**Clear-walled cube research satellite**

**Who and why**
- We carry stored messages for remote stations and build our own field equipment.
- We need a full-size, working, cube-shaped satellite for exhibitions, crew training and launcher fit trials. Its equipment must be visible from all four sides.

**Volume and cost**
- Two a year.
- Built cost below €60,000 each, with at most €2,000 of one-off tooling.

**Size and mass**
- Antennas fitted: within 550 × 650 × 700 mm high.
- Antennas off: fits a case 500 × 500 × 550 mm high inside.
- At most 35 kg, with the centre of mass within 10 mm of the launcher's axis.

**Work**
- Stores and forwards messages: 401 MHz up, 465 MHz down. Carries a navigation receiver.
- 36 V supply, 1.5 W mean, 1,200 hours without charging.
- Any side comes off with its equipment, using hand tools.

**Loads and surroundings**
- 10 g downwards on equipment hung on the walls.
- 10 g sideways and upwards together at the launcher joint.
- −20 to +30 °C.
- We would like to fly one later. That asks for a lowest resonance above 100 Hz. Visibility comes first.

**Launcher**
- Clamp band for a 354 mm flange with a 4 mm rim and a 15° slope.
- Centring lip for a recess 322 mm across and 3 mm deep; 8 mm key at the rear.
- Inside the lip there is nothing to touch.

**Safety**
- Power stays off on the launcher through two independent devices, each of which can be locked by hand from outside.
- Once it leaves, the circuit closes by itself after 2 to 10 mm of travel.

**Making**
- Our workshop does welding, sheet metal, printing, turning, milling and plastics. Outside firms supply castings, mouldings, springs, coatings, circuit boards and catalogue parts.

**Design reasoning**

**What the numbers ask**

1.5 W for 1,200 hours is 1,800 Wh. Solar cells would cover the walls that people must see through. Lithium-ion cells at about 250 Wh/kg would weigh 7 kg, and nobody needs to recharge them. I take lithium thionyl chloride D cells of 3.6 V and 17 Ah. Ten in series give the 36 V, and four such strings give 40 × 3.6 × 17 = 2,448 Wh for 3.6 kg of cells. The mean current is 1.5 / 36 = 42 mA, or about 10 mA a string.

Everything together will weigh about 30 kg. At 10 g that is 2,940 N, acting some 170 mm above the joint between body and ring, so about 500 N m there.

The body is a 400 mm cube on a ring 50 mm high. It covers the 354 mm launcher flange. With antenna mounts and screw heads it measures about 413 × 435 × 478 mm, which goes into the case once the rods are off.

For balance the equipment stands in pairs. A transmitter and a receiver face each other on the right and left walls, with a battery pack under each. Two more packs stand on the floor, turned half a turn about the axis. The message unit hangs on the front wall and the computer unit on the rear wall.

**Clear walls that carry weight**

A moulded clear box would need a tool that two units a year can't pay for. Flat sheet needs none. Polycarbonate is tougher, but acrylic is stiffer (about 3.2 against 2.3 GPa), and stiffness is what I lack. So the walls are 10 mm acrylic, drilled and trimmed on a router.

A welded frame would have to be trued, and the equipment would then go in through its openings. Instead I use twelve separate 6061 angles, each 320 mm long, with clinch nuts. Panels and floor join them. Each wall is built on the bench with its equipment and comes off the same way.

Acrylic creeps under steady pressure, so I keep it below 10 MPa. An M4 screw tightened by 0.3 N m clamps with 0.3 / (0.2 × 0.004) = 375 N. Under a 9 mm washer on a 5.3 mm hole that is 9.0 MPa. At a friction of 0.2 the screw holds 75 N. The worst unit is a radio: 140 N on four screws, 35 N each. Its weight hangs 60 mm off the wall, which adds 140 × 60 / 87 / 2 = 48 N of pull to each upper screw and leaves it (375 − 48) × 0.2 = 65 N of friction. The walls stand on the floor, so downward load goes straight into it.

The floor can't be acrylic. Twelve M6 screws on a 300 mm circle join it to the ring. The worst one takes 4 × 500 / (12 × 0.3) + 2,940 / 12 = 800 N. Tightened to 7 N m it clamps with 5,800 N, which is 27 MPa under an 18 mm washer. So the floor is a 20 mm plate of 6061, pocketed from below to a 3 mm skin and 5 mm ribs. The ring is 7075, milled, with the launcher's flange, recess and notch cut into it.

The roof carries only the receiving antennas, their leads and the thin aluminium sheet that the rods work against, so it can stay acrylic. It also insulates their feed posts and, with a window in that sheet, lets the navigation signal through.

**Dead until it leaves**

Two microswitches in series break the battery line, so both must close before anything runs. A spring plunger works each one. The launcher offers nothing to touch inside its lip, and the ring's wall stands above its seating face. So the plunger stands at a radius of 127 mm, and a foot reaches over the lip to a toe at 165 mm, flush with the ring's seating face.

The toe is 38 mm off the plunger's axis, which could jam it. A single short guide would be the simple choice. I guide the plunger at its shank and again at its head, 32 mm apart overall when it is fully out. It would lock at a friction of 32 / (2 × 38) = 0.42, and a molybdenum disulphide film gives about 0.1.

The spring has 0.6 mm wire, a mean diameter of 7.6 mm and eight coils: 0.32 N/mm. Compressed by 13 mm it pushes with 4.2 N, and with 1.9 N at the end of the 7 mm stroke. The switch stays open for the first 3 mm and closes before the end. A 6 mm safety pin, pulled out through a window in the ring, blocks the plunger's cam from below.

**Rods, boxes and leads**

Folding antennas need hinges and a release. Mine are plain 5 mm rods of 7075 that screw in at 45°: four of 210 mm on the roof for receiving, four of 175 mm on the front for transmitting. They are longer than their quarter waves of 187 and 161 mm. A small board behind each mount, with a trimmer, matches it. White acetal mounts take the rods' bending, and brass posts carry the signal through the panel. A bare rod end can injure a visitor's eye, so each tip carries a ball, turned from acetal and screwed on. An eye socket is about 40 mm wide and 35 mm high, and a small ball would enter it. Mine are 40 mm across and take 37 of the 62 mm of width to spare. Each weighs 42 g. At 10 g a ball and its rod put 1 N m on the rod's foot, or 80 MPa, and 7075 yields at about 500. The trimmers are set with the balls on.

Castings for the equipment boxes would need patterns. I mill the boxes from 6061, and from 7075 for the battery packs, with inside corners that ordinary cutters reach. The radio lids are flat, so they are cut from 2 mm sheet by laser. Amplifiers, filters, navigation receiver, switches and connectors are bought.

The harness runs through the middle of the cube between M8 plugs, with SMA plugs for the antennas. Lead and inner jumper together have one length to all rods of a panel, so the rods keep their phases. Cables are tied to bases bonded on lids, packs and roof.

**Building and opening it**

The floor goes on the ring first, then the switch units from below, then the floor packs. The rear wall and the side walls follow. Packs, computer and radios get their power and data plugs through the open front before the front wall goes on. The transmitter's antenna leads and the navigation lead are then connected from above. The roof stands on 150 mm blocks while its four leads are connected. The rods come last, then the balls on their tips. For service the roof comes off first, then the front wall, which opens the way to the plugs, and then any other wall. The ties that hold the antenna leads to the radios are cut on the way and renewed afterwards.

**Check against the brief**

- Size with antennas: met, 525 × 572 × 640 mm, rear screw heads and tip balls included. In the case: met.
- Mass: met by estimate. My tally of the pieces is about 30.1 kg, and I use 30 kg for loads. To be weighed.
- Centre of mass: the front unit is 0.3 kg heavier than the rear one, which shifts it 0.3 × 162 / 30 = 1.6 mm, the balls on the front rods add 4 × 0.042 × 346 / 30 = 1.9 mm, and the front antennas a little more. To be tested.
- 36 V: met. 1,200 hours: met by estimate. At 10 mA a string I expect about 2,240 Wh of the nominal 2,448, still 24% over; the yield in the cold is to be tested. 1.5 W mean: not shown yet. Controllers, receiver, transmitter, navigation and converter add up to 0.5 + 0.25 + 10 × 0.03 + 2 × 0.1 + 0.2 = 1.45 W, too close for an estimate. It has to be measured, and the transmitter's share of the time cut if it comes out higher.
- Storing and forwarding, and the radio links: to be tested. Each trimmer is set on the finished panel. One monitor socket on the transmitter can be read only on the bench, as the front unit blocks its plug.
- Navigation receiver: fitted. Visibility from four sides: met, though each wall shows the backs of its own closed units, and the front unit's back lies behind a thin black sheet. Sides removable by hand tools: met, once the roof and the front wall are off.
- 10 g on hung equipment: met, 35 N a screw against 65 N of friction at the worst one when freshly tightened. Creep and cold can take that friction away. The unit then settles on its screws, and even the heaviest one, resting on a single screw, presses 190 / (4 × 6.5) = 7.3 MPa on the hole, under my 10 MPa.
- Launcher joint: met by estimate. The floor's screws take 800 N against 5,800 N of clamping, and sideways (12 × 5,800 − 2,940) × 0.2 = 13,300 N of friction holds 2,940 N. At the launcher's flange the moment is 2,940 × 0.22 = 650 N m, and the ring's wall sees (4 × 650 / 0.321 + 2,940) / (π × 321 × 5) = 2.2 MPa, about 3 MPa between its windows, far below the yield of 7075.
- −20 to +30 °C: to be tested. Acrylic shrinks 47 × 10⁻⁶ per K more than aluminium. From 20 to −20 °C a post's lowest screw slips 0.33 mm across and 0.24 mm along, 0.41 mm in all, and a 4.8 mm hole would leave 0.40 mm. The M4 holes in walls and roof are therefore 5.3 mm, and the seats of the flush screws 10.5 mm. That leaves 0.65 mm, over 0.2 mm of it for holes drilled off their places, and puts 375 / (π / 4 × (9² − 5.3²)) = 9.0 MPa under the washer.
- 100 Hz: missed. A 400 × 370 × 10 mm wall with 5.1 kg spread over it rings near 64 Hz, and with the weight near its middle I expect about 40 Hz. That is the price of clear walls; this build isn't fit for launch. By the same sum the roof, about 2.4 kg with all that it carries but the tip balls, rings near 89 Hz. A bare roof rod, with a bending stiffness of 2.18 N m² and 0.055 kg per metre, rings at 0.56 / 0.21² × √(2.18 / 0.055) = 80 Hz. With its ball, 0.045 kg together with a quarter of the rod, it rings at √(3 × 2.18 / (0.21³ × 0.045)) / 2π = 20 Hz. One that is to fly goes without the balls and needs aluminium walls, which hide the equipment, and a stiffer roof and roof rods; all have to be worked out for 100 Hz within the 35 kg, with the front feed posts insulated from the wall.
- Launcher fit: met, with a 354 mm flange, 4 mm rim and 15° slope, a recess 322 mm across and 3 mm deep, and an 8 mm notch at the rear. Power off through two devices, locked by hand: met. Closing travel: met, between 3 and 7 mm, once each switch is set.
- Cost: not costed; the €60,000 for each and the €2,000 of tooling have to be checked against quotes before release. Flat sheet, stock angle, milling without moulds or patterns, and bought modules serve it.

**What a flying one still lacks**

The model that follows is the exhibition build. It doesn't have the stiffer walls, roof and roof rods, which hold up only a satellite that is to fly.

design.py (build123d, millimetres) builds the pieces and their assembly, and ends with product, the parts list, where each made piece names the folder of its shop programs. Its other words: bodies: what moves as one, the first standing still; joins: how the copies of a body hold; joints: a tree, each at 0 in the pose drawn; after: joints that move first; holds_by: the pair that keeps a setting, or hand, or load; flexible: thin and springy; stops: copies that meet at the end of a range; followers: pushed along until they touch; springs: their two ends; cables: drawn only; order: each copy with the way it comes from, and how far; show: about six seconds of the product at work; comes_out: pulls right out; yearly: how many are made in a year; spec: the ratings, loads, sizes and flows of such a product. Part 1 of 3:

FILE: design.py
"""A cube research satellite, in its clear-walled exhibition build."""

from functools import cache
from math import cos, radians, sin, sqrt, tan

from build123d import *


# Body
SIDE = 400
FLOOR_T, PANEL_T = 20, 10
RING_H = 50
INNER = SIDE / 2 - PANEL_T  # from the axis to a wall's inner face
FLOOR_TOP = RING_H + FLOOR_T
CEILING = RING_H + SIDE - PANEL_T
PANEL_H = CEILING - FLOOR_TOP
PANEL_MID = (CEILING + FLOOR_TOP) / 2
FLOOR_SKIN, FLOOR_RIB, FLOOR_POCKET_R = 3, 5, 6.5  # the floor is a metal load plate, pocketed from below
FLOOR_TAP, FLOOR_BOSS, RAIL_BOSS = 9, 12, 17  # depth of its M4 threads; bosses round them, and round the screws of the lower rails
FLOOR_VENT, VENT_HOLE, VENT_GROMMET, VENT_SEAT = 16, 20, 24, 30  # a grommet in the floor vents the body and passes the switch lead with its plug
FRONT, RIGHT, REAR, LEFT = range(4)

# Frame
ANGLE_L, ANGLE_T, ANGLE_ROOT = 320, 3, 5
ANGLE_LEG, RAIL_LEG = 28, 30
GAUGE, RAIL_GAUGE = 16, 20  # from an angle's heel to its holes, and to those in a lower rail's upright leg
ANGLE_PITCH, STAGGER, RAIL_PITCH = 85, 21, 63
POST_MID = CEILING - ANGLE_LEG - ANGLE_L / 2
ANGLE_FOOT = [(k - 1.5) * ANGLE_PITCH - STAGGER / 2 for k in range(4)]
ANGLE_WEB = [x + STAGGER for x in ANGLE_FOOT]
RAIL_FOOT = [(k - 2) * RAIL_PITCH - STAGGER / 2 for k in range(5)]
RAIL_WEB = [x + STAGGER for x in RAIL_FOOT]
RAIL_SINK = (11, 6.5)  # counterbore in the floor for the screws of the lower rails
WALL_SINK = (10.5, 3.5)  # counterbore for the flush screws of a wall; a flat seat, as a cone would craze the acrylic
PANEL_HOLE = {4: 5.3, 5: 5.8}  # wide, so that the acrylic can shrink and grow on the aluminium

# Adapter ring: the lower flange takes the launcher's clamp band, 354 mm with a 15 degree slope
RING_D, RING_WALL_D, RING_WALL = 354, 326, 5
RING_RIM, RING_SLOPE, RING_BLEND = 4, 15, 6
RING_WINDOW, RING_WINDOW_Z, RING_WINDOWS = 25, 25, 10
RING_BORE, RING_TOP_T, RING_PCD, RING_BOLTS = 280, 10, 300, 12
RING_INSIDE_R = 2
RING_BOLT_HOLE, RING_BOLT_SINK = 7, (19, 8.5)  # hole and counterbore in the floor
RING_RECESS_D, RING_RECESS, RING_LEAD = 322, 3, 1  # centres it on the launcher's lip
RING_NOTCH_W, RING_NOTCH_Y = 8, 163  # takes the launcher's key, at the rear
DOWEL_D, DOWEL_L, DOWEL_SEAT, DOWEL_TURNS = 6, 14, 8, (75, 165, 315)  # the floor fits on in one position only
DOWEL_SLOT, DOWEL_SLOT_DEEP = (9, 6.2), 7  # radial slots keep the floor centred
EARTH_TURN, EARTH_TAP = 105, 7  # where the bonding wire is screwed to the ring

# Antennas
MOUNT_W, MOUNT_L, MOUNT_FLANGE = 24, 54, 4
MOUNT_BLOCK, MOUNT_APEX, MOUNT_PITCH = 21, 28, 44
MOUNT_EAVES = MOUNT_APEX - MOUNT_W / 2  # the rod's axis crosses the mount's middle at this height
ROD_D, ROD_TIP, ROD_LEAN = 5, 1, 45
ROOF_ROD, SIDE_ROD = 210, 175
ROD_MOUTH = MOUNT_W / 4 * sqrt(2)  # from there to where the rod leaves the gable
ROD_SOCKET, ROD_PLAY, ROD_LEAD = 11.5, 0.05, 0.3  # the socket takes the rod's bending, so that its stud doesn't
ROD_THREAD, ROD_STUD, ROD_RELIEF, ROD_NECK = 4, 7.5, 1.5, 3
BALL_D, BALL_GRIP = 40, 12  # on each rod's tip, too big to enter an eye socket; the rod is screwed in as far as its middle
ROD_HOLE = ROD_SOCKET + ROD_STUD + 1
ROOF_MOUNT = 88
SIDE_MOUNT_X, SIDE_MOUNT_Z = 95, (POST_MID - 92, POST_MID + 92)
FEED_D, FEED_TOP, FEED_X, FEED_PLAY = 8, 16.5, -4, 0.1
FEED_TAIL_D, FEED_TAIL, FEED_THREAD = 4, 19, 10
COLLAR_D, COLLAR_T, COLLAR_FLAT, COLLAR_CORNER = 13, 2.5, 4.5, 2  # the flat keys a feed post in its mount, one way only
FEED_SOCKET, FEED_PAD, FEED_PAD_HOLE = (7, 11), 10, 4.3  # on the matching board behind each mount; the feed nut's washer stays on the pad
GROUND_T, GROUND_HOLE = 0.5, 16  # sheets that the rods work against; they and the board's pours keep this circle free round a feed post
ROOF_GROUND, SKY_WINDOW, GROUND_EAR = 378, 116, 27

# Lugs of all equipment
LUG_R, LUG_T, LUG_BLEND = 9, 6, 6.5

# Battery pack
PACK_W, PACK_L, PACK_H = 112, 210, 72
PACK_WALL, PACK_CORNER, PACK_BASE = 2.5, 2, 3
PACK_LUGS = [(x, y) for x in (-66, 66) for y in (-87, 0, 87)]
PACK_END_WINDOW, PACK_SIDE_WINDOW, PACK_TOP_WINDOW = 48, 31, 36
PACK_WINDOW_Z, PACK_WINDOW_PITCH = 38, 60
PACK_FLOOR_AT, PACK_WALL_Z = (72, -32), 216
PACK_INSIDE_R, PACK_POST = 8.5, 14  # corner radius, and the corner that is left for a screw
PACK_SCREWS = [(i * (PACK_W / 2 - 4.5), j * (PACK_L / 2 - 4.5)) for i in (-1, 1) for j in (-1, 1)]
PACK_SOCKET, PACK_SOCKET_WAY, PACK_SENSOR = (0, 91), 15, (12, 93)
FUSE_X, FUSE_END = 7, 78  # the fuse lies beside the plus cell and the thermal fuse beside the minus cell; their leads leave at this y
FUSE_D, FUSE_L, FUSE_SEAT, FUSE_SUNK = 2.8, 7.1, 3, 0.8  # in a round groove of the holder
THERMAL_SIZE, THERMAL_PITCH = (5.2, 4.1, 2.3), 3.7
RIB_SIZE, RIB_Y = (3, 32, 5), 66  # the holder's barrier between the two poles
PAD_T, PAD_FITTED, PAD_PLAY, PAD_HOLE = 4, 2.6, 0.5, 11  # foam that takes up the cells' scatter in height
CELL_D, CELL_H, CELL_PIP = 33.4, 61.6, (9, 1.5)  # IEC size D
CELL_X, CELL_PITCH, CELL_ROWS = 27, 38, 5
CELL_PLAY, CELL_POCKET, PLAY = 0.4, 5, 0.2
SHOULDER_D, SHOULDER_BORE = 33, 22  # a washer as high as the pip, so that the can bears the load and not its glass seal
DIODE_SIZE, DIODE_R, DIODE_LEAD = (3.6, 2.6, 1), 7.5, (1.2, 0.2)  # lies in that washer
STRAP_W, STRAP_T, STRAP_WAY, STRAP_RELIEF = 8, 0.2, 12, 0.5
TAB_WAY, TAB_LEG, TAB_REACH, TAB_BEND = 15.5, 19, 26, 0.5  # from the cell's axis to the tab's notch, its step and its screw; bend radius
TAB_TURN, TAG_TURN = 50, -125  # the two tabs point away from each other, and each terminal's tag toward its fuse
TERMINAL_INSERT, TERMINAL_HOLE = (4, 6), 7  # brass M3 inserts in the holder
LINER_T, SIDE_LINER, END_LINER = 1, 166, 68
SENSOR_D, SENSOR_L, SENSOR_WELL = 3, 8, 3
CELL_Y = [((CELL_ROWS - 1) / 2 - k) * CELL_PITCH for k in range(CELL_ROWS)]
STRING = [(-CELL_X, y) for y in CELL_Y] + [(CELL_X, y) for y in CELL_Y[::-1]]  # the cells in series
STRING_TOP = PACK_BASE + CELL_H
HOLDER_Z = STRING_TOP - CELL_POCKET
HOLDER_T = PACK_H - PACK_WALL - HOLDER_Z
LINER_Z = PACK_BASE + CELL_POCKET + 0.5
LINER_H = HOLDER_Z - LINER_Z
PACK_TOP_WINDOWS = [(x, k * PACK_WINDOW_PITCH) for x in (-CELL_X, CELL_X) for k in (-1, 0, 1)]

# Boards: size, mounting holes, and the places of their connectors
BOARD_T, BOSS_D, BOSS_H = 1.6, 8, 7
POWER_BOARD, COMPUTER_BOARD, MESSAGE_BOARD, RADIO_BOARD = (155, 100), (160, 90), (128, 100), (130, 84)
BOARD_EDGE, BOARD_HOLE, BOARD_CORNER = 5, 3.2, 3
POWER_AT, COMPUTER_AT, MESSAGE_AT, RADIO_AT = (0, -55), (0, 55), (0, -55), (-22, 60)
POWER_BATTERY = [(x, -20) for x in (-45, -15, 15, 45)]
POWER_BUS, POWER_SWITCH, POWER_LINK = [(x, 10) for x in (-45, -15, 45)], (15, 10), (50, 42)
COMPUTER_LINK, COMPUTER_TEST = (50, -36), (-66, -20)
MESSAGE_BUS, MESSAGE_TEST, MESSAGE_CLOCK, MESSAGE_NAV = (30, 3), (-48, 14), (0, -38), (-20, 40)
RADIO_BUS, RADIO_AMP, RADIO_TESTS = (48, 20), (48, 2), [(-48, -15), (-48, 29)]
RADIO_RX, RADIO_TX = (40, -14), (48, -24)
PHASING_IN, PHASING_OUT, PHASING_TESTS = (52, 24), [(x, -30) for x in (-24, 0, 24, 48)], [(-48, 15), (-48, -29)]

# Payload unit on the front wall, computer unit on the rear wall
BOX_H, BOX_DEEP = 242, 56
PAYLOAD_W, PAYLOAD_Z = 164, 281
COMPUTER_W, COMPUTER_Z = 196, 274
BOX_LUG_OUT, BOX_CORNER = 9.5, 2
BOX_WALL, BOX_FLOOR, BOX_INSIDE_R = 3, 2.5, 6.5
LID_T, LIP_H, LIP_W, LID_VENT = 2, 2, 3, 1.5
PORT_Z = 27  # sockets in the payload housing's walls, above its base
PAYLOAD_RIGHT_PORT, PAYLOAD_LEFT_PORT = 47, 28
TEST_Y, TEST_HOLE, TEST_PITCH, TEST_FLANGE = -41, 27.5, 24, 30  # both units have a round test socket
NAV_SIZE, NAV_AT, NAV_PITCH, NAV_FOOT = (125, 75, 40), (0, 65), (114, 64), 3
NAV_SMA = (-38, 4, 24)  # its three coaxial sockets
PAYLOAD_BUS, PAYLOAD_SMA = (MESSAGE_AT[0] + MESSAGE_BUS[0], MESSAGE_AT[1] + MESSAGE_BUS[1]), (45, 5)
COMPUTER_SOCKETS = [(POWER_AT[0] + x, POWER_AT[1] + y) for x, y in (*POWER_BATTERY, POWER_SWITCH, *POWER_BUS)]

# Transmitter on the right wall, receiver on the left wall
RADIO_L, RADIO_DEEP, RADIO_H, RADIO_CORNER, RADIO_Z = 210, 120, 62, 1, 347
RADIO_LUGS = [(x, z) for x in (-76, 76) for z in (-43.5, 43.5)]
RADIO_WALL, RADIO_DECK, RADIO_BOSS_H = 5, 3, 6
RADIO_SEAT = RADIO_DECK / 2 + RADIO_BOSS_H
RADIO_SCREW_X, RADIO_SCREW_Y = (RADIO_L - RADIO_WALL) / 2, RADIO_DEEP - RADIO_WALL
RADIO_SCREWS = [(RADIO_SCREW_X * i / 3, (RADIO_WALL / 2 + RADIO_SCREW_Y * j / 4)) for i in (-3, -1, 1, 3) for j in range(5) if abs(i) == 3 or j in (0, 4)]
RADIO_PORTS = [(y, z) for y in (45, 89) for z in (-18, 18)]
N_FLANGE, N_PITCH, N_HOLE = 25.4, 18.3, 8.5  # type N flange
RADIO_SMA, RADIO_SOCKET = [(15 + 22 * k, -16) for k in range(4)], (26, 17)
AMP_SIZE, AMP_AT, AMP_PITCH, AMP_FOOT = (40, 40, 14), (67, 66), 33, 2  # an amplifier above the deck, a filter below it
AMP_BODY, AMP_SMA, AMP_SMA_Z, AMP_PAD_R = 26, 14, 7.5, 7
RADIO_WAY, RADIO_WAY_D = (88, 16), 14  # the lead from amplifier to filter passes the deck
GROMMET_D, GROMMET_BORE, GROMMET_T, GROMMET_LIP, GROMMET_SEAT = 18, 10, 1.5, 2, 20  # its bore passes an SMA plug, 9.24 across corners
PATCH_SIZE, PATCH_X = (40, 40, 9), -108  # navigation antenna, on the receiver

# Separation switches inside the ring
SWITCH_R, SWITCH_TURNS = 127, (126, 306)
# A plunger's foot reaches over the launcher's lip. Its toe lies flush in the ring's seating face, so that the launcher's flange holds it in.
# The switch stays open from 1 mm above that place to 3 mm below it.
PLUNGER_D, PLUNGER_PLAY, PLUNGER_STROKE, PLUNGER_OVER = 6, 0.05, 7, 1
CAM_D, CAM_Z, CAM_LAND, CAM_CONE, CAM_SLOPE = 15, 32, 6, 4.5, 30
HEAD_D, HEAD_Z, HEAD_L = 16, 52, 5  # the plunger's second guide, which keeps the foot from cocking it
SPANNER_HOLE, SPANNER_DEEP, SPANNER_PITCH = 2.5, 2.5, 9  # in the head, to hold the plunger while its foot is screwed on
FOOT_W, FOOT_T, FOOT_HUB, FOOT_SEAT, FOOT_GAP = 5, 2.5, 11, (6.2, 1), 0.5  # the seat takes the plunger's end; the gap is kept to lip and ring
TOE_R, TOE_L, TOE_NOSE = 165, 5, 1.5  # from the ring's axis to the middle of the sole; the toe's back slopes at 45 degrees
TOE_POCKET_W, TOE_POCKET_R = 9, 2.5  # in the ring's lower face
PEG_D, PEG_X, PEG_L, PEG_HOLE = 4, 18, 11, (4.6, 12.5)  # keeps the foot from turning, over the whole stroke
FOOT_Z, TOE_TIP = RING_RECESS + FOOT_GAP, TOE_R + TOE_L / 2 - SWITCH_R
SPRING_WIRE, SPRING_OUTER, SPRING_COILS, SPRING_FREE, SPRING_FITTED, SPRING_BORE = 0.6, 8.2, 8, 25, 12, 9
SPRING_Z = FOOT_Z + FOOT_T
BRACKET_LOW, GUIDE_TOP = SPRING_Z + PLUNGER_OVER, CAM_Z - PLUNGER_STROKE
BRACKET_IN, BRACKET_OUT, BRACKET_SLOT, BRACKET_R = -28, 24, 22, 3.2
BRACKET_FRONT, BRACKET_WEB, BRACKET_BACK, BRACKET_REACH = -10, 10, 14, 28
BRACKET_FOOT, BRACKET_HOLES = 5, [(-18, 21), (3, 21)]
BRACKET_STEP, BRACKET_STEP_R, CAM_ROOM_TOP = (10, 37), 6.5, 39.5  # outside and above this corner lies the ring's upper flange
PILOT_D, PILOT_H, PILOT_SEAT = 22, 8, (22.2, 9)  # guides the plunger's head, and locates the bracket in the floor; its flats vent the seat
# The safety pin passes beside the plunger and under its cam, so the plunger may stand at any angle.
PIN_D, PIN_PLAY, PIN_Y, PIN_L, PIN_DRAW, PIN_MOUTH = 6, 0.04, 6.3, 34, 40, 8
PIN_CONE, PIN_SLOPE, PIN_GROOVE = 5.5, 15, (2.6, 0.9)  # the groove has flanks of 45 degrees
PIN_Z = CAM_Z - PIN_D / 2
HANDLE_D, HANDLE_L, HANDLE_GROOVE, STREAMER_HOLE, STREAMER_Z = 10, 24, (7, 13, 18), 2.5, 21
DETENT_D, DETENT_L, DETENT_BALL, DETENT_STROKE, DETENT_SLOT = 5, 12, 3, 0.9, (0.8, 0.9)  # ball plunger M5 x 12
DETENT_X, DETENT_GAP, DETENT_PRESS = 17.5, 0.1, 0.1  # its nose stands off the pin's bore, and its ball is pressed in so far in the groove
SWITCH_L, SWITCH_H, SWITCH_T, SWITCH_BELOW = 19.8, 10.2, 6.4, 2.9  # subminiature microswitch: case, and from its foot to its holes
SWITCH_PITCH, SWITCH_HOLE, SWITCH_Z = 9.5, 2.35, 29
# Each switch is set in its slots: slid toward the cam's land until a meter on its own terminals shows it open, then 0.4 further by a dial gauge, clamped and staked.
SWITCH_SET, SWITCH_SLOT, SWITCH_WALL = 1.2, 2.5, 3  # its travel each way, the slots' width, and the wall that they pass
NUT_PLATE, NUT_PLATE_CORNER, NUT_ROOM = (16, 6, 2), 1, (18, 7)  # behind that wall; its recess's height, and reach past the slots' middle
BUTTON_X, BUTTON_D = -2.5, 2
TERMINAL_X, TERMINAL_SIZE, TERMINAL_EYE = (-8, 0.8, 8), (0.5, 6.4, 3.2), 1.6  # COM, NO, NC
LEVER_HINGE, LEVER_L, LEVER_W, LEVER_T, ROLLER_D, ROLLER_RISE = (-8.6, 7.6), 16, 3.6, 0.3, 4.8, 3.4
LEVER_LIFT, LEVER_PRESS, LEVER_MOST = 12.5, 9, 10.5  # degrees; it switches at 7.5
LEAD_CLIP_X, LEAD_CLIP_D, LEAD_CLIP_T, LEAD_CLIP_W, LEAD_CLIP_HOLE, LEAD_CLIP_END = -62, 3, 1.2, 10, 9.5, 14.5

# Cable ties on bonded bases
TIE_BASE, TIE_BASE_T, TIE_W, TIE_T, TIE_HEAD = 12.5, 3, 2.5, 1, (4.5, 4.5, 3.5)
TIE_BORE = {"Coax tie": (2.6, 2.6), "Loom tie": (10.4, 2.6), "Lead tie": (4.1, 4.1)}  # drawn closed: width, height

# Connectors: the thread that passes the wall, as (diameter, pitch), and its hole and nut, as (hole, across flats, height)
M8_MOUNT, SMA_THREAD, N_MOUNT, CLOCK_MOUNT = (10, 0.75), (6.35, 0.706), (16, 1), (12, 1)
PANEL = {M8_MOUNT: (10.2, 12, 2), SMA_THREAD: (6.5, 7.9, 1.8), N_MOUNT: (16.2, 19, 2.5), CLOCK_MOUNT: (12.2, 14, 2)}
PANEL_NUTS = {M8_MOUNT: "M10x0.75", SMA_THREAD: "SMA 1/4-36", N_MOUNT: "M16x1", CLOCK_MOUNT: "M12x1"}
M8_FACE, M8_BARREL, M8_TAIL, M8_REACH, M8_PLUG = 3, 12, 15, 6.5, 43
SMA_FACE, SMA_BARREL, SMA_TAIL, SMA_REACH, SMA_PLUG = 9.5, 8, 11, 5, 19.5
PORT_BARREL, PORT_TAIL, N_TAIL, TEST_TAIL = 7, 9, 10, 12

# Fasteners by thread: pitch, clearance hole, head or nut sizes
PITCH = {2: 0.4, 2.5: 0.45, 3: 0.5, 4: 0.7, 5: 0.8, 6: 1}
CLEAR = {2.5: 2.9, 3: 3.4, 4: 4.5, 5: 5.5, 6: 6.6}
CAP_HEAD = {2: (3.8, 1.5), 3: (5.5, 2.5), 4: (7, 3), 5: (8.5, 4), 6: (10, 5)}  # diameter, key
SUNK_HEAD = {3: (6.72, 2)}  # diameter, key
BUTTON_HEAD = {4: (7.6, 2.2, 2.5)}  # diameter, height, key
PAN_HEAD = {2.5: (5, 2.1), 3: (5.6, 2.4)}  # diameter, height
NUT = {3: (5.5, 2.4, 4), 4: (7, 3.2, 5)}  # across flats, height of the hexagon, height with the nylon ring
# Captive washers spread a screw's load over the acrylic, and keep it as the acrylic creeps and shrinks
WASHER, WAVE_T = {3: (7, 0.5, 6), 4: (9, 0.8, 8), 5: (10, 1, 9), 6: (18, 1.6, 12)}, 0.5  # flat washer's diameter and thickness, wave washer's diameter
SMALL_WASHER = (5, 2.2, 0.3)  # M2: diameter, hole, thickness
CLINCH = {4: (5.4, 7.9), 5: (6.4, 8.7)}  # shank, body
CLINCH_SHANK, CLINCH_H = 0.9, 2
TAG_T, TAG_L = 0.3, 12
RADIO_TAP, BOSS_TAP, LID_TAP = 5, 6, 8  # depths of blind threads

UP, DOWN = (Align.CENTER, Align.CENTER, Align.MIN), (Align.CENTER, Align.CENTER, Align.MAX)
FLIP = Rot(0, 180, 0)


def corners(size, at=(0, 0), edge=0):
    return [(at[0] + i * (size[0] / 2 - edge), at[1] + j * (size[1] / 2 - edge)) for i in (-1, 1) for j in (-1, 1)]


def drill_depth(d, depth):
    """How deep the core hole of a blind thread goes."""
    return depth + 2 * PITCH[d]


def bore(d, depth):
    Cylinder(d / 2, depth, align=DOWN, mode=Mode.SUBTRACT)


def blind_thread(d, depth):
    bore(d, depth)
    bore(d - PITCH[d], drill_depth(d, depth))


def countersunk(d, depth):
    CounterSinkHole(CLEAR[d] / 2, SUNK_HEAD[d][0] / 2, depth, 90)


def counterbored(d, sink, depth):
    CounterBoreHole(CLEAR[d] / 2, sink[0] / 2, sink[1], depth)


def rounded(sketch, outside=0, inside=0):
    """The sketch with its convex and its concave corners rounded."""
    face = sketch.face()
    share = lambda v: sum(face.is_inside(Vector(v) + Vector(0.2 * cos(radians(a)), 0.2 * sin(radians(a)))) for a in range(5, 360, 15))
    kinks = [(Vector(v), share(v)) for v in face.vertices()]
    for radius, spots in ((outside, [p for p, n in kinks if n < 10]), (inside, [p for p, n in kinks if n > 14])):
        if radius and spots:
            face = face.fillet_2d(radius, [v for v in face.vertices() if any((Vector(v) - p).length < 1e-4 for p in spots)])
    return face


# ---------------------------------------------------------------- structure


def ring_blend():
    """Centre (r, z) of the blend between the ring's wall and its sloping flange."""
    r = RING_WALL_D / 2 + RING_BLEND
    return r, RING_RIM + (RING_D / 2 - r) * tan(radians(RING_SLOPE)) + RING_BLEND / cos(radians(RING_SLOPE))


RING_WINDOW_TURNS = [-90 + 360 * k / RING_WINDOWS for k in range(RING_WINDOWS)]
RING_BOLT_SPOTS, DOWEL_SPOTS = ([(RING_PCD / 2 * cos(radians(a)), RING_PCD / 2 * sin(radians(a))) for a in turns] for turns in (range(0, 360, 360 // RING_BOLTS), DOWEL_TURNS))
EARTH_SEAT = Rot(0, 0, EARTH_TURN) * Pos(RING_PCD / 2, 0, RING_H - RING_TOP_T) * FLIP


def switch_place(turn):
    """The safety pin points at the ring's axis, through a window."""
    return Rot(0, 0, turn) * Pos(SWITCH_R, -PIN_Y, 0)


SWITCHES = [switch_place(turn) for turn in SWITCH_TURNS]
TOE_POCKET_END, TOE_POCKET_DEEP = (size + PLUNGER_OVER + FOOT_GAP for size in (TOE_TIP + TOE_NOSE, SPRING_Z))


def make_adapter_ring():
    wall, inside, shelf, recess = RING_WALL_D / 2, RING_WALL_D / 2 - RING_WALL, RING_H - RING_TOP_T, RING_RECESS_D / 2
    root = RING_RIM + (RING_D / 2 - wall) * tan(radians(RING_SLOPE))
    with BuildPart() as ring:
        with BuildSketch(Plane.XZ) as section:
            Polygon((inside, RING_RECESS), (recess, RING_RECESS), (recess, RING_LEAD), (recess + RING_LEAD, 0), (RING_D / 2, 0), (RING_D / 2, RING_RIM), (wall, root), (wall, RING_H),
                    (RING_BORE / 2, RING_H), (RING_BORE / 2, shelf), (inside, shelf), align=None)
            fillet(section.vertices().sort_by_distance((wall, root))[0], RING_BLEND)
            fillet(section.vertices().sort_by_distance((inside, shelf))[0], RING_INSIDE_R)
        revolve(axis=Axis.Z)
        with Locations(*[Rot(0, 0, turn) * Pos(wall + 1, 0, RING_WINDOW_Z) * Rot(0, 90, 0) for turn in RING_WINDOW_TURNS]):
            bore(RING_WINDOW, 2 * RING_WALL)
        with Locations(*[(x, y, RING_H) for x, y in RING_BOLT_SPOTS]):
            bore(6, RING_TOP_T)
        with Locations(*[(x, y, RING_H) for x, y in DOWEL_SPOTS]):
            bore(DOWEL_D, DOWEL_SEAT)
            bore(DOWEL_D - 0.2, DOWEL_SEAT + 0.5)
        with Locations(EARTH_SEAT):
            blind_thread(3, EARTH_TAP)
        with BuildSketch():
            SlotCenterPoint((0, inside), (0, RING_NOTCH_Y), RING_NOTCH_W)
        extrude(amount=RING_RECESS, mode=Mode.SUBTRACT)
        for place in SWITCHES:  # a pocket for each plunger's toe, with a sloping end that stays under the blend
            with BuildSketch(Plane(place * Pos(TOE_POCKET_END, 0))):
                RectangleRounded(TOE_POCKET_END - BRACKET_OUT, TOE_POCKET_W, TOE_POCKET_R, align=(Align.MAX, Align.CENTER))
            extrude(amount=TOE_POCKET_DEEP * sqrt(2), dir=Plane(place).z_dir - Plane(place).x_dir, mode=Mode.SUBTRACT)
    return ring.part


def spots(place, points):
    return [tuple((place * Pos(*p)).position)[:2] for p in points]


FLOOR_PACKS = [Rot(0, 0, turn) * Pos(*PACK_FLOOR_AT, FLOOR_TOP) for turn in (0, 180)]
FLOOR_RAIL_SPOTS = [p for k in range(4) for p in spots(Rot(0, 0, 90 * k), [(x, GAUGE - INNER) for x in RAIL_FOOT])]
FLOOR_PACK_SPOTS = [p for place in FLOOR_PACKS for p in spots(place, PACK_LUGS)]
FLOOR_SWITCH_SPOTS = [p for place in SWITCHES for p in spots(place, [*BRACKET_HOLES, (LEAD_CLIP_X, -LEAD_CLIP_HOLE)])]
FLOOR_PILOT_SPOTS = [p for place in SWITCHES for p in spots(place, [(0, 0)])]


def dowel_slots():
    with BuildSketch() as slots:
        with Locations(*[Pos(*spot) * Rot(0, 0, turn) for spot, turn in zip(DOWEL_SPOTS, DOWEL_TURNS)]):
            SlotOverall(*DOWEL_SLOT)
    return slots.sketch


def floor_pockets():
    """They leave a rim, the ring's seat, a rib to each ring bolt and each rail screw, the bosses, and a pad for each switch unit."""
    r, rib = FLOOR_POCKET_R, FLOOR_RIB + 2 * FLOOR_POCKET_R
    with BuildSketch() as seat:
        Circle(RING_WALL_D / 2 + r)
        Circle((RING_PCD - RING_BOLT_SINK[0] - FLOOR_RIB) / 2 - r, mode=Mode.SUBTRACT)
    with BuildSketch() as pockets:  # drawn smaller by their corner radius, and then grown by it
        Rectangle(SIDE - FLOOR_RIB - rib, SIDE - FLOOR_RIB - rib)
        add(seat.sketch, mode=Mode.SUBTRACT)
        with PolarLocations(RING_PCD / 4, RING_BOLTS):
            Rectangle(RING_PCD / 2, rib, mode=Mode.SUBTRACT)
        for spot in FLOOR_RAIL_SPOTS:
            SlotCenterPoint(spot, Vector(spot).normalized() * RING_PCD / 2, rib, mode=Mode.SUBTRACT)
        for d, points in ((RAIL_BOSS, FLOOR_RAIL_SPOTS), (FLOOR_BOSS, FLOOR_PACK_SPOTS + FLOOR_SWITCH_SPOTS)):
            with Locations(*points):
                Circle(d / 2 + r, mode=Mode.SUBTRACT)
        with Locations(*[place * Pos(BRACKET_IN - r, BRACKET_FRONT - FLOOR_RIB - r) for place in SWITCHES]):
            Rectangle(BRACKET_OUT - BRACKET_IN, BRACKET_REACH - BRACKET_FRONT + rib, align=Align.MIN, mode=Mode.SUBTRACT)
        offset(amount=r)
    return pockets.sketch


def make_floor_plate():
    pockets = floor_pockets()
    with BuildPart() as floor:
        Box(SIDE, SIDE, FLOOR_T, align=UP)
        extrude(pockets, FLOOR_T - FLOOR_SKIN, dir=(0, 0, 1), mode=Mode.SUBTRACT)
        with Locations(*[(x, y, FLOOR_T) for x, y in RING_BOLT_SPOTS]):
            CounterBoreHole(RING_BOLT_HOLE / 2, RING_BOLT_SINK[0] / 2, RING_BOLT_SINK[1], FLOOR_T)
        with Locations(*[Pos(x, y) * FLIP for x, y in FLOOR_RAIL_SPOTS]):
            counterbored(5, RAIL_SINK, FLOOR_T)
        with Locations(*[Pos(x, y, FLOOR_T) for x, y in FLOOR_PACK_SPOTS], *[Pos(x, y) * FLIP for x, y in FLOOR_SWITCH_SPOTS]):
            blind_thread(4, FLOOR_TAP)
        with Locations(*[Pos(x, y) * FLIP for x, y in FLOOR_PILOT_SPOTS]):
            bore(*PILOT_SEAT)
        extrude(dowel_slots(), DOWEL_SLOT_DEEP, mode=Mode.SUBTRACT)
        with Locations(FLIP):
            CounterBoreHole(VENT_HOLE / 2, VENT_SEAT / 2, FLOOR_T - GROMMET_T, FLOOR_T)
    return floor.part


def box_lugs(width):
    side = width / 2 + BOX_LUG_OUT
    return [(x, y) for x in (-side, side) for y in (0, BOX_H / 2 - LUG_R)], [(i * (width / 2 - LUG_R), -BOX_H / 2 - LUG_R) for i in (-1, 1)]


# Holes of the walls, as (across, above the ring's lower face), seen from outside
WALL_TOP = [(x, CEILING - GROUND_T - GAUGE) for x in ANGLE_FOOT]
WALL_POSTS = [(INNER - GAUGE, POST_MID + x) for x in ANGLE_WEB] + [(GAUGE - INNER, POST_MID + x) for x in ANGLE_FOOT]
WALL_LOW = [(x, FLOOR_TOP + RAIL_GAUGE) for x in RAIL_WEB]
WALL_PAYLOAD = [(x, PAYLOAD_Z + y) for row in box_lugs(PAYLOAD_W) for x, y in row]
WALL_COMPUTER = [(x, COMPUTER_Z + y) for row in box_lugs(COMPUTER_W) for x, y in row]
WALL_RADIO = [(x, RADIO_Z + z) for x, z in RADIO_LUGS]
WALL_PACK = [(y, PACK_WALL_Z + x) for x, y in PACK_LUGS]
WALL_MOUNTS = [(x, z) for x in (-SIDE_MOUNT_X, SIDE_MOUNT_X) for z in SIDE_MOUNT_Z]
ROOF_MOUNTS = corners((2 * ROOF_MOUNT, 2 * ROOF_MOUNT))
ROOF_SPOTS = [p for k in range(4) for p in spots(Rot(0, 0, 90 * k), [(x, GAUGE - INNER) for x in ANGLE_WEB])]
MOUNT_HOLES = [(0, -MOUNT_PITCH / 2), (0, MOUNT_PITCH / 2)]


def on_panel(points):
    return [(x, z - PANEL_MID) for x, z in points]


def mount_screws(mounts):
    return [(x + u, y + v) for x, y in mounts for u, v in MOUNT_HOLES]


def feed_holes(mounts):
    return [(x + FEED_X * (1 if x > 0 else -1), y) for x, y in mounts]


# Each panel: its size, its counterbored M4 holes, and its plain holes by diameter
LOW_HOLES = {PANEL_HOLE[5]: on_panel(WALL_LOW)}
FRONT_PANEL = (2 * INNER, PANEL_H), on_panel(WALL_TOP + WALL_POSTS + WALL_PAYLOAD), {**LOW_HOLES, CLEAR[3]: mount_screws(on_panel(WALL_MOUNTS)), CLEAR[FEED_TAIL_D]: feed_holes(on_panel(WALL_MOUNTS))}
REAR_PANEL = (2 * INNER, PANEL_H), on_panel(WALL_TOP + WALL_POSTS + WALL_COMPUTER), LOW_HOLES
SIDE_PANEL = (SIDE, PANEL_H), on_panel(WALL_TOP + WALL_RADIO + WALL_PACK), {**LOW_HOLES, PANEL_HOLE[4]: on_panel(WALL_POSTS)}
ROOF_PANEL = (SIDE, SIDE), [], {CLEAR[3]: mount_screws(ROOF_MOUNTS), CLEAR[FEED_TAIL_D]: feed_holes(ROOF_MOUNTS), PANEL_HOLE[4]: ROOF_SPOTS}


def panel(size, sunk, plain):
    with BuildPart() as sheet:
        Box(*size, PANEL_T, align=UP)
        for d, points in plain.items():
            with Locations(*points):
                Hole(d / 2)
        if sunk:
            with Locations(*[(x, y, PANEL_T) for x, y in sunk]):
                CounterBoreHole(PANEL_HOLE[4] / 2, WALL_SINK[0] / 2, WALL_SINK[1], PANEL_T)
    return sheet.part


def make_front_panel():
    return panel(*FRONT_PANEL)


def make_rear_panel():
    return panel(*REAR_PANEL)


def make_side_panel():
    return panel(*SIDE_PANEL)


def make_roof_panel():
    return panel(*ROOF_PANEL)


def angle_seats(foot, web, gauge):
    """Where clinch nuts sit on the inner faces of an angle, whose heel runs along x."""
    return [Pos(x, GAUGE, ANGLE_T) for x in foot] + [Pos(x, ANGLE_T, gauge) * Rot(-90, 0, 0) for x in web]


FRAME_SEATS, RAIL_SEATS = angle_seats(ANGLE_FOOT, ANGLE_WEB, GAUGE), angle_seats(RAIL_FOOT, RAIL_WEB, RAIL_GAUGE)


def angle(leg, seats, thread):
    with BuildPart() as bar:
        with BuildSketch(Plane.YZ) as section:
            Polygon((0, 0), (leg, 0), (leg, ANGLE_T), (ANGLE_T, ANGLE_T), (ANGLE_T, leg), (0, leg), align=None)
            fillet(section.vertices().sort_by_distance((ANGLE_T, ANGLE_T))[0], ANGLE_ROOT)
        extrude(amount=ANGLE_L / 2, both=True)
        with Locations(*seats):
            bore(CLINCH[thread][0], ANGLE_T)
    return bar.part


def make_frame_angle():
    return angle(ANGLE_LEG, FRAME_SEATS, 4)


def make_lower_rail():
    return angle(RAIL_LEG, RAIL_SEATS, 5)


# ---------------------------------------------------------------- antennas

ROD_AXIS = Pos(0, 0, MOUNT_EAVES) * Rot(0, ROD_LEAN, 0) * Pos(0, 0, ROD_MOUTH)  # in a mount: z runs out along the rod from the gable
FEED_FLAT = Pos(-FEED_X, 0) * ROD_AXIS * Pos(0, 0, -ROD_SOCKET)  # on a feed post: where the rod's shoulder bears


def collar_pocket():
    """In a mount's sole."""
    with BuildSketch() as pocket:
        with Locations((FEED_X - COLLAR_FLAT, 0)):
            RectangleRounded(COLLAR_FLAT + COLLAR_D / 2 + PLAY, COLLAR_D + 2 * PLAY, COLLAR_CORNER, align=(Align.MIN, Align.CENTER))
    return pocket.sketch


def make_antenna_mount():
    with BuildPart() as mount:
        Box(MOUNT_W, MOUNT_L, MOUNT_FLANGE, align=UP)
        with BuildSketch(Plane.XZ):
            Polygon((-MOUNT_W / 2, 0), (MOUNT_W / 2, 0), (MOUNT_W / 2, MOUNT_EAVES), (0, MOUNT_APEX), (-MOUNT_W / 2, MOUNT_EAVES), align=None)
        extrude(amount=MOUNT_BLOCK / 2, both=True)
        with Locations(*MOUNT_HOLES):
            Hole(CLEAR[3] / 2)
        with Locations(Pos(FEED_X, 0) * FLIP):
            bore(FEED_D, FEED_TOP + PLAY)
        extrude(collar_pocket(), COLLAR_T + PLAY, mode=Mode.SUBTRACT)
        with Locations(ROD_AXIS):
            CounterSinkHole(ROD_D / 2, ROD_D / 2 + ROD_LEAD, ROD_HOLE, 90)
            with Locations((0, 0, -ROD_HOLE)):  # the drill's point
                Cone(0, ROD_D / 2, 0.3 * ROD_D, align=DOWN, mode=Mode.SUBTRACT)
    return mount.part


def make_feed_post():
    """The rod screws into it and seats on its slanted flat; a nut on its tail joins it to the matching board."""
    r, tail = (FEED_D - FEED_PLAY) / 2, FEED_TAIL_D / 2
    with BuildPart() as post:
        with BuildSketch(Plane.XZ):
            Polygon((0, -FEED_TAIL), (tail - 0.5, -FEED_TAIL), (tail, 0.5 - FEED_TAIL), (tail, 0), (COLLAR_D / 2, 0), (COLLAR_D / 2, COLLAR_T), (r, COLLAR_T),
                    (r, FEED_TOP - 0.3), (r - 0.3, FEED_TOP), (0, FEED_TOP), align=None)
        revolve(axis=Axis.Z)
        with Locations((FEED_PLAY / 2 - COLLAR_FLAT, 0)):
            Box(COLLAR_D, COLLAR_D, COLLAR_T, align=(Align.MAX, Align.CENTER, Align.MIN), mode=Mode.SUBTRACT)
        with Locations(FEED_FLAT):
            Box(2 * FEED_D, 2 * FEED_D, FEED_D, align=UP, mode=Mode.SUBTRACT)
            bore(ROD_THREAD, 2 * FEED_D)
    return post.part


def rod(length):
    r, spigot, stud, neck = ROD_D / 2, (ROD_D - ROD_PLAY) / 2, ROD_THREAD / 2, ROD_NECK / 2
    relief, end = -ROD_SOCKET - ROD_RELIEF, -ROD_SOCKET - ROD_STUD
    with BuildPart() as whip:
        with BuildSketch(Plane.XZ) as section:
            Polygon((0, end), (stud - 0.5, end), (stud, end + 0.5), (stud, relief), (neck, relief), (neck, -ROD_SOCKET), (spigot, -ROD_SOCKET), (spigot, 0),
                    (r, 0), (r, length), (0, length), align=None)
            fillet(section.vertices().sort_by_distance((r, length))[0], ROD_TIP)
        revolve(axis=Axis.Z)
    return whip.part


def make_roof_rod():
    return rod(ROOF_ROD)


def make_side_rod():
    return rod(SIDE_ROD)


def make_tip_ball():
    """z = 0 is its middle, where the rod ends."""
    with BuildPart() as ball:
        Sphere(BALL_D / 2)
        with Locations((0, 0, -BALL_GRIP)):
            Box(BALL_D, BALL_D, BALL_D, align=DOWN, mode=Mode.SUBTRACT)
        with Locations(Pos(0, 0, -BALL_GRIP) * FLIP):
            blind_thread(ROD_D, BALL_GRIP + 1)
    return ball.part


def make_feed_spacer():
    """Lies in the ground sheet's hole, so that the feed nut doesn't bend the board."""
    with BuildPart() as spacer:
        Cylinder(FEED_PAD / 2, GROUND_T, align=UP)
        Hole(FEED_PAD_HOLE / 2)
    return spacer.part


def feed_board():
    with BuildPart() as laminate:
        with BuildSketch():
            RectangleRounded(MOUNT_W, MOUNT_L, BOARD_CORNER)
            with Locations(*MOUNT_HOLES):
                Circle(BOARD_HOLE / 2, mode=Mode.SUBTRACT)
            with Locations((-FEED_X, 0)):
                Circle(FEED_PAD_HOLE / 2, mode=Mode.SUBTRACT)
        extrude(amount=BOARD_T)
    return laminate.part


def make_roof_feed_board():
    return feed_board()


def make_side_feed_board():
    return feed_board()


def ground_sheet(outline, screws, mounts):
    with BuildPart() as sheet:
        with BuildSketch():
            add(outline)
            for d, points in ((CLEAR[4], screws), (CLEAR[3], mount_screws(mounts)), (GROUND_HOLE, feed_holes(mounts))):
                with Locations(*points):
                    Circle(d / 2, mode=Mode.SUBTRACT)
        extrude(amount=GROUND_T)
    return sheet.part


def make_roof_ground():
    """Lies between the roof and the top rails; the navigation antenna looks out through its window."""
    with BuildSketch() as outline:
        RectangleRounded(ROOF_GROUND, ROOF_GROUND, BOARD_CORNER)
        with Locations((PATCH_X, 0)):
            Circle(SKY_WINDOW / 2, mode=Mode.SUBTRACT)
    return ground_sheet(outline.sketch, ROOF_SPOTS, ROOF_MOUNTS)


def make_front_ground():
    """Lies between the front wall and the payload's housing, with an ear behind each mount."""
    plan, mounts = box_plan(PAYLOAD_W), [(x, z - PAYLOAD_Z) for x, z in WALL_MOUNTS]
    with BuildSketch() as outline:
        add(plan)
        with Locations(*[(x * (1 - (GROUND_EAR - MOUNT_W) / 2 / SIDE_MOUNT_X), y) for x, y in mounts]):
            RectangleRounded(GROUND_EAR, MOUNT_L, BOARD_CORNER)
    return ground_sheet(outline.sketch, [p for row in box_lugs(PAYLOAD_W) for p in row], mounts)


# ---------------------------------------------------------------- battery pack


def lugged(size, corner, across, along=()):
    """A rectangle with round lugs that stand out across it (x) and along it (y)."""
    with BuildSketch() as plan:
        Rectangle(*size)
        for x, y in across:
            SlotCenterPoint((x / 2, y), (x, y), 2 * LUG_R)
        for x, y in along:
            SlotCenterPoint((x, y / 2), (x, y), 2 * LUG_R)
    return rounded(plan.sketch, corner, LUG_BLEND)


@cache
def pack_plan():
    return lugged((PACK_W, PACK_L), PACK_CORNER, PACK_LUGS)


@cache
def pack_room(play=0):
    """The inside of a battery housing, less the play of what goes into it."""
    x, y, cut = PACK_W / 2 - PACK_WALL - play, PACK_L / 2 - PACK_WALL - play, PACK_POST - play * (2 - sqrt(2))
    with BuildSketch() as room:
        Rectangle(2 * x, 2 * y)
        chamfer(room.vertices(), cut)
        fillet(room.vertices(), PACK_INSIDE_R - play)
    return room.sketch


STRAP_PATH = [STRING[0], STRING[CELL_ROWS - 1], STRING[CELL_ROWS], STRING[-1]]
POLES = [Pos(*STRING[0]) * Rot(0, 0, TAB_TURN), Pos(*STRING[-1]) * Rot(0, 0, TAB_TURN + 180)]  # minus and plus: on the cell's axis, x along its tab
TERMINALS = [pole * Pos(TAB_REACH, 0) * Rot(0, 0, TAG_TURN) * Rot(180, 0, 0) for pole in POLES]  # on the holder's face, x along the tag
FUSE_AXIS = Pos(FUSE_X, FUSE_END - FUSE_L / 2, FUSE_SUNK - FUSE_SEAT / 2) * Rot(-90, 0, 0)
THERMAL_AT = (-FUSE_X, FUSE_END - THERMAL_SIZE[1] / 2)
TAB_DROP = CELL_POCKET + TAG_T + STRAP_T


@cache
def cell_pockets(holder):
    """Ten pockets, joined by ways for the straps. The two columns meet in the base only; the holder has a notch for each end tab."""
    with BuildSketch() as pockets:
        with Locations(*STRING):
            Circle((CELL_D + CELL_PLAY) / 2)
        with Locations((-CELL_X, 0), (CELL_X, 0)):
            Rectangle(STRAP_WAY, CELL_Y[0] - CELL_Y[-1])
        if holder:
            with Locations(*[pole * Pos(TAB_WAY, 0) for pole in POLES]):
                Circle(STRAP_WAY / 2)
        else:
            with Locations((0, CELL_Y[-1])):
                Rectangle(2 * CELL_X, STRAP_WAY)
    return pockets.sketch


def pole_rib():
    with BuildSketch() as rib:
        with Locations((0, RIB_Y)):
            SlotOverall(RIB_SIZE[1], RIB_SIZE[0], rotation=90)
    return rib.sketch

def make_battery_housing():
    with BuildPart() as housing:
        with BuildSketch(Plane.XY.offset(PACK_BASE)):
            RectangleRounded(PACK_W, PACK_L, PACK_CORNER)
        extrude(amount=PACK_H - PACK_BASE)
        extrude(Pos(0, 0, PACK_BASE) * pack_plan(), LUG_T, dir=(0, 0, 1))
        extrude(pack_room(), PACK_H - PACK_WALL, mode=Mode.SUBTRACT)
        with Locations(*PACK_LUGS):
            Hole(CLEAR[4] / 2)
        with Locations(*[Pos(x, y, PACK_BASE) * FLIP for x, y in PACK_SCREWS]):
            blind_thread(3, LID_TAP)
        with Locations(*[(x, y, PACK_H) for x, y in PACK_TOP_WINDOWS]):
            bore(PACK_TOP_WINDOW, PACK_WALL)
        with Locations((*PACK_SOCKET, PACK_H)):
            bore(PANEL[M8_MOUNT][0], PACK_WALL)
        with Locations(*[Pos(0, k * PACK_WINDOW_PITCH, PACK_WINDOW_Z) * Rot(0, 90, 0) for k in (-1, 0, 1)]):
            Hole(PACK_SIDE_WINDOW / 2)
        with Locations(Pos(0, 0, PACK_WINDOW_Z) * Rot(90, 0, 0)):
            Hole(PACK_END_WINDOW / 2)
    return housing.part


def make_battery_base():
    with BuildPart() as base:
        extrude(pack_plan(), PACK_BASE, dir=(0, 0, 1))
        extrude(pack_room(PLAY), PACK_BASE + CELL_POCKET)
        chamfer(base.edges().group_by(Axis.Z)[-1], 0.5)
        extrude(Pos(0, 0, PACK_BASE) * cell_pockets(holder=False), CELL_POCKET, mode=Mode.SUBTRACT)
        with BuildSketch(Plane.XY.offset(PACK_BASE)):  # the straps lie free, and the cells stand on their cans
            for a, b in zip(STRAP_PATH, STRAP_PATH[1:]):
                SlotCenterPoint((Vector(a) + Vector(b)) / 2, b, STRAP_WAY)
        extrude(amount=-STRAP_RELIEF, mode=Mode.SUBTRACT)
        with Locations(*PACK_LUGS):
            Hole(CLEAR[4] / 2)
        with Locations(*[Pos(x, y) * FLIP for x, y in PACK_SCREWS]):
            countersunk(3, PACK_BASE)
    return base.part


def make_cell_holder():
    """Carries the pack's two screw terminals, with a rib between them, and its fuses."""
    with BuildPart() as holder:
        extrude(pack_room(PLAY), HOLDER_T)
        extrude(pole_rib(), -RIB_SIZE[2])
        extrude(cell_pockets(holder=True), CELL_POCKET + PAD_FITTED, mode=Mode.SUBTRACT)
        with Locations(*TERMINALS):
            bore(TERMINAL_INSERT[0], TERMINAL_HOLE)
        with BuildSketch(Plane(FUSE_AXIS * Rot(90, 0, 0))):  # half of the fuse's groove
            SlotCenterToCenter(FUSE_L, FUSE_SEAT, rotation=90)
            Rectangle(FUSE_SEAT, 2 * FUSE_L, align=(Align.MIN, Align.CENTER), mode=Mode.INTERSECT)
        revolve(axis=Axis(FUSE_AXIS), mode=Mode.SUBTRACT)
        with Locations(PACK_SOCKET):
            Hole(PACK_SOCKET_WAY / 2)
        with Locations(Pos(*PACK_SENSOR) * FLIP):
            bore(SENSOR_D + 0.1, SENSOR_WELL)
    return holder.part


def make_cell_pad():
    """Presses on one column of cells, clear of their pips; drawn at its free thickness."""
    with BuildPart() as pad:
        with BuildSketch():
            with GridLocations(0, CELL_PITCH, 1, CELL_ROWS):
                Circle((CELL_D + CELL_PLAY) / 2 - PAD_PLAY)
            Rectangle(STRAP_WAY - 2 * PAD_PLAY, CELL_Y[0] - CELL_Y[-1])
            with GridLocations(0, CELL_PITCH, 1, CELL_ROWS):
                Circle(PAD_HOLE / 2, mode=Mode.SUBTRACT)
        extrude(amount=PAD_T)
    return pad.part


def make_shoulder_washer():
    with BuildPart() as washer:
        Cylinder(SHOULDER_D / 2, CELL_PIP[1], align=UP)
        Hole(SHOULDER_BORE / 2)
    return washer.part


def liner(length):
    with BuildPart() as sheet:
        with BuildSketch():
            RectangleRounded(length, LINER_H, 2)
        extrude(amount=LINER_T)
    return sheet.part


def make_side_liner():
    return liner(SIDE_LINER)


def make_end_liner():
    return liner(END_LINER)


def strap(span, eye=0):
    with BuildPart() as strip:
        with BuildSketch():
            with Locations((span / 2, 0)):
                SlotCenterToCenter(span, STRAP_W)
            if eye:
                with Locations((span, 0)):
                    Circle(eye / 2, mode=Mode.SUBTRACT)
        extrude(amount=STRAP_T)
    return strip.part


def make_cell_strap():
    return strap(CELL_PITCH)


def make_cross_strap():
    return strap(2 * CELL_X)


def make_end_tab():
    """Steps from its cell to a terminal on the holder; the step takes up the cell's scatter in height."""
    t, low, end = STRAP_T, -TAB_DROP, TAB_REACH + STRAP_W
    with BuildPart() as tab:
        with BuildSketch(Plane.XZ) as section:
            Polygon((-STRAP_W, 0), (TAB_LEG, 0), (TAB_LEG, low), (end, low), (end, low + t), (TAB_LEG + t, low + t), (TAB_LEG + t, t), (-STRAP_W, t), align=None)
            for corner, r in (((TAB_LEG, 0), TAB_BEND), ((TAB_LEG + t, low + t), TAB_BEND), ((TAB_LEG + t, t), TAB_BEND + t), ((TAB_LEG, low), TAB_BEND + t)):
                fillet(section.vertices().sort_by_distance(corner)[0], r)
        extrude(amount=STRAP_W, both=True)
        with BuildSketch():
            SlotCenterPoint((TAB_REACH / 2, 0), (TAB_REACH, 0), STRAP_W)
            with Locations((TAB_REACH, 0)):
                Circle(CLEAR[3] / 2, mode=Mode.SUBTRACT)
        extrude(amount=2 * TAB_DROP, both=True, mode=Mode.INTERSECT)
    return tab.part


# ---------------------------------------------------------------- electronics units


def lid_screws(width):
    x, y = (width - BOSS_D) / 2, (BOX_H - BOSS_D) / 2
    return [(x * i / 3, y * j) for i in (-3, -1, 1, 3) for j in (-1, 0, 1) if j or abs(i) == 3]


@cache
def box_room(width, play=0):
    """The inside of a unit's housing, which runs round the bosses of the lid's screws."""
    x, y, r = width / 2 - BOX_WALL - play, BOX_H / 2 - BOX_WALL - play, BOSS_D / 2 + play
    with BuildSketch() as room:
        Rectangle(2 * x, 2 * y)
        with Locations(*lid_screws(width)):
            Circle(r, mode=Mode.SUBTRACT)
    return rounded(room.sketch.faces().sort_by(SortBy.AREA)[-1], BOX_INSIDE_R - play)


@cache
def box_plan(width):
    return lugged((width, BOX_H), 0, *box_lugs(width))


PAYLOAD_BOSSES = corners(MESSAGE_BOARD, MESSAGE_AT, BOARD_EDGE) + corners(NAV_PITCH, NAV_AT)
COMPUTER_BOSSES = corners(POWER_BOARD, POWER_AT, BOARD_EDGE) + corners(COMPUTER_BOARD, COMPUTER_AT, BOARD_EDGE)
BOX_RIM, BOX_SEAT = BOX_DEEP - LID_T, BOX_FLOOR + BOSS_H
# The housings' ports, on the outer faces of their walls, z outward
RIGHT_PORT = Pos(-PAYLOAD_W / 2, PAYLOAD_RIGHT_PORT, PORT_Z) * Rot(0, -90, 0)
LEFT_PORT = Pos(PAYLOAD_W / 2, PAYLOAD_LEFT_PORT, PORT_Z) * Rot(0, 90, 0)
TEST_PORT = {width: Pos(-width / 2, TEST_Y, PORT_Z) * Rot(0, -90, 0) for width in (PAYLOAD_W, COMPUTER_W)}
CLOCK_PORT = Pos(0, -BOX_H / 2, PORT_Z) * Rot(90, 0, 0)


def unit_housing(width, bosses):
    with BuildPart() as housing:
        with BuildSketch():
            RectangleRounded(width, BOX_H, BOX_CORNER)
        extrude(amount=BOX_RIM)
        extrude(box_plan(width), LUG_T, dir=(0, 0, 1))
        extrude(Pos(0, 0, BOX_FLOOR) * box_room(width), BOX_RIM, dir=(0, 0, 1), mode=Mode.SUBTRACT)
        with Locations(*bosses):
            Cylinder(BOSS_D / 2, BOX_SEAT, align=UP)
        with Locations(*[(x, y, BOX_SEAT) for x, y in bosses]):
            blind_thread(3, BOSS_TAP)
        with Locations(*[(x, y, BOX_RIM) for x, y in lid_screws(width)]):
            blind_thread(3, LID_TAP)
        with Locations(*[p for row in box_lugs(width) for p in row]):
            Hole(CLEAR[4] / 2)
        with Locations(TEST_PORT[width]):
            bore(TEST_HOLE, 2 * BOX_WALL)
            with GridLocations(TEST_PITCH, TEST_PITCH, 2, 2):
                bore(CLEAR[2.5], 2 * BOX_WALL)
    return housing.part


def make_payload_housing():
    blank = unit_housing(PAYLOAD_W, PAYLOAD_BOSSES)
    with BuildPart() as housing:
        add(blank)
        with Locations(RIGHT_PORT, LEFT_PORT):
            bore(PANEL[N_MOUNT][0], 2 * BOX_WALL)
        with Locations(CLOCK_PORT):
            bore(PANEL[CLOCK_MOUNT][0], 2 * BOX_WALL)
    return housing.part


def make_computer_housing():
    return unit_housing(COMPUTER_W, COMPUTER_BOSSES)


def lid_recess(width):
    """The hollow inside a lid's lip."""
    return width - 2 * (BOSS_D + LIP_W), BOX_H - 2 * (BOSS_D + LIP_W)


def unit_lid(width, sockets):
    """The outer face is z = 0, and the lip that locates the lid stands up from the other."""
    with BuildPart() as lid:
        extrude(box_room(width, PLAY), LID_T + LIP_H, dir=(0, 0, 1))
        chamfer(lid.edges().group_by(Axis.Z)[-1], 0.5)
        with BuildSketch():
            RectangleRounded(width, BOX_H, BOX_CORNER)
        extrude(amount=LID_T)
        with BuildSketch(Plane.XY.offset(LID_T)):
            RectangleRounded(*lid_recess(width), BOX_INSIDE_R)
        extrude(amount=LIP_H, mode=Mode.SUBTRACT)
        for x, y, d in sockets:
            with Locations((-x, y)):
                Hole(d / 2)
        with Locations(*lid_screws(width)):
            Hole(CLEAR[3] / 2)
        Hole(LID_VENT / 2)
    return lid.part


PAYLOAD_LID_HOLES = [(*PAYLOAD_BUS, PANEL[M8_MOUNT][0]), (*PAYLOAD_SMA, PANEL[SMA_THREAD][0])]
COMPUTER_LID_HOLES = [(x, y, PANEL[M8_MOUNT][0]) for x, y in COMPUTER_SOCKETS]


def make_payload_lid():
    return unit_lid(PAYLOAD_W, PAYLOAD_LID_HOLES)


def make_computer_lid():
    return unit_lid(COMPUTER_W, COMPUTER_LID_HOLES)


RADIO_BOSSES = corners(RADIO_BOARD, RADIO_AT, BOARD_EDGE)
AMP_HOLES = [(AMP_AT[0] + i * AMP_PITCH / 2, AMP_AT[1]) for i in (-1, 1)]
AMP_PORTS = [Pos(i * AMP_SMA / 2, -AMP_SIZE[1] / 2, AMP_SMA_Z) * Rot(90, 0, 0) for i in (-1, 1)]
NAV_PORTS = [Pos(x, -NAV_SIZE[1] / 2, PORT_Z - BOX_SEAT) * Rot(90, 0, 0) for x in NAV_SMA]
N_PORTS = [Pos(-RADIO_L / 2, y, z) * Rot(0, -90, 0) for y, z in RADIO_PORTS]
SMA_PORTS = [Pos(x, RADIO_DEEP, z) * Rot(-90, 0, 0) for x, z in RADIO_SMA]
RADIO_BUS_PORT = Pos(RADIO_SOCKET[0], RADIO_DEEP, RADIO_SOCKET[1]) * Rot(-90, 0, 0)


def make_radio_housing():
    """Two screened rooms, above and below a deck; y = 0 lies on the satellite's wall."""
    with BuildPart() as housing:
        Box(RADIO_L, RADIO_DEEP, RADIO_H, align=(Align.CENTER, Align.MIN, Align.CENTER))
        fillet(housing.edges().filter_by(Axis.Z), RADIO_CORNER)
        with BuildSketch(Plane.XZ):
            for x, z in RADIO_LUGS[::2]:
                SlotCenterPoint((x, 0), (x, z), 2 * LUG_R)
        extrude(amount=-RADIO_WALL)
        for side in (Plane.XY, Plane.XY.rotated((0, 180, 0))):
            with BuildSketch(side.offset(RADIO_DECK / 2)):
                with Locations((0, RADIO_DEEP / 2)):
                    RectangleRounded(RADIO_L - 2 * RADIO_WALL, RADIO_DEEP - 2 * RADIO_WALL, BOX_INSIDE_R)
            extrude(amount=RADIO_H, mode=Mode.SUBTRACT)
            with Locations(*[side.location * Pos(x, y, RADIO_H / 2) for x, y in RADIO_SCREWS]):
                blind_thread(2.5, RADIO_TAP)
        with Locations(*RADIO_BOSSES):
            Cylinder(BOSS_D / 2, 2 * RADIO_SEAT)
        with BuildSketch(), Locations(AMP_AT):  # the amplifier and the filter stand on this pad, which leads their heat into the deck
            RectangleRounded(*AMP_SIZE[:2], AMP_PAD_R)
        extrude(amount=RADIO_SEAT, both=True)
        with Locations(*RADIO_BOSSES, *AMP_HOLES):
            Hole(3 / 2)
        with Locations((*RADIO_WAY, RADIO_DECK / 2)):
            CounterBoreHole(RADIO_WAY_D / 2, GROMMET_SEAT / 2, RADIO_DECK - GROMMET_T, RADIO_DECK)
        with Locations(*[Pos(x, 0, z) * Rot(90, 0, 0) for x, z in RADIO_LUGS]):
            bore(CLEAR[4], RADIO_WALL)
        with Locations(*N_PORTS):
            bore(N_HOLE, RADIO_WALL + 1)
            with GridLocations(N_PITCH, N_PITCH, 2, 2):
                bore(2.5, RADIO_WALL + 1)
        with Locations(*SMA_PORTS):
            bore(PANEL[SMA_THREAD][0], RADIO_WALL + 1)
        with Locations(RADIO_BUS_PORT):
            bore(PANEL[M8_MOUNT][0], RADIO_WALL + 1)
    return housing.part
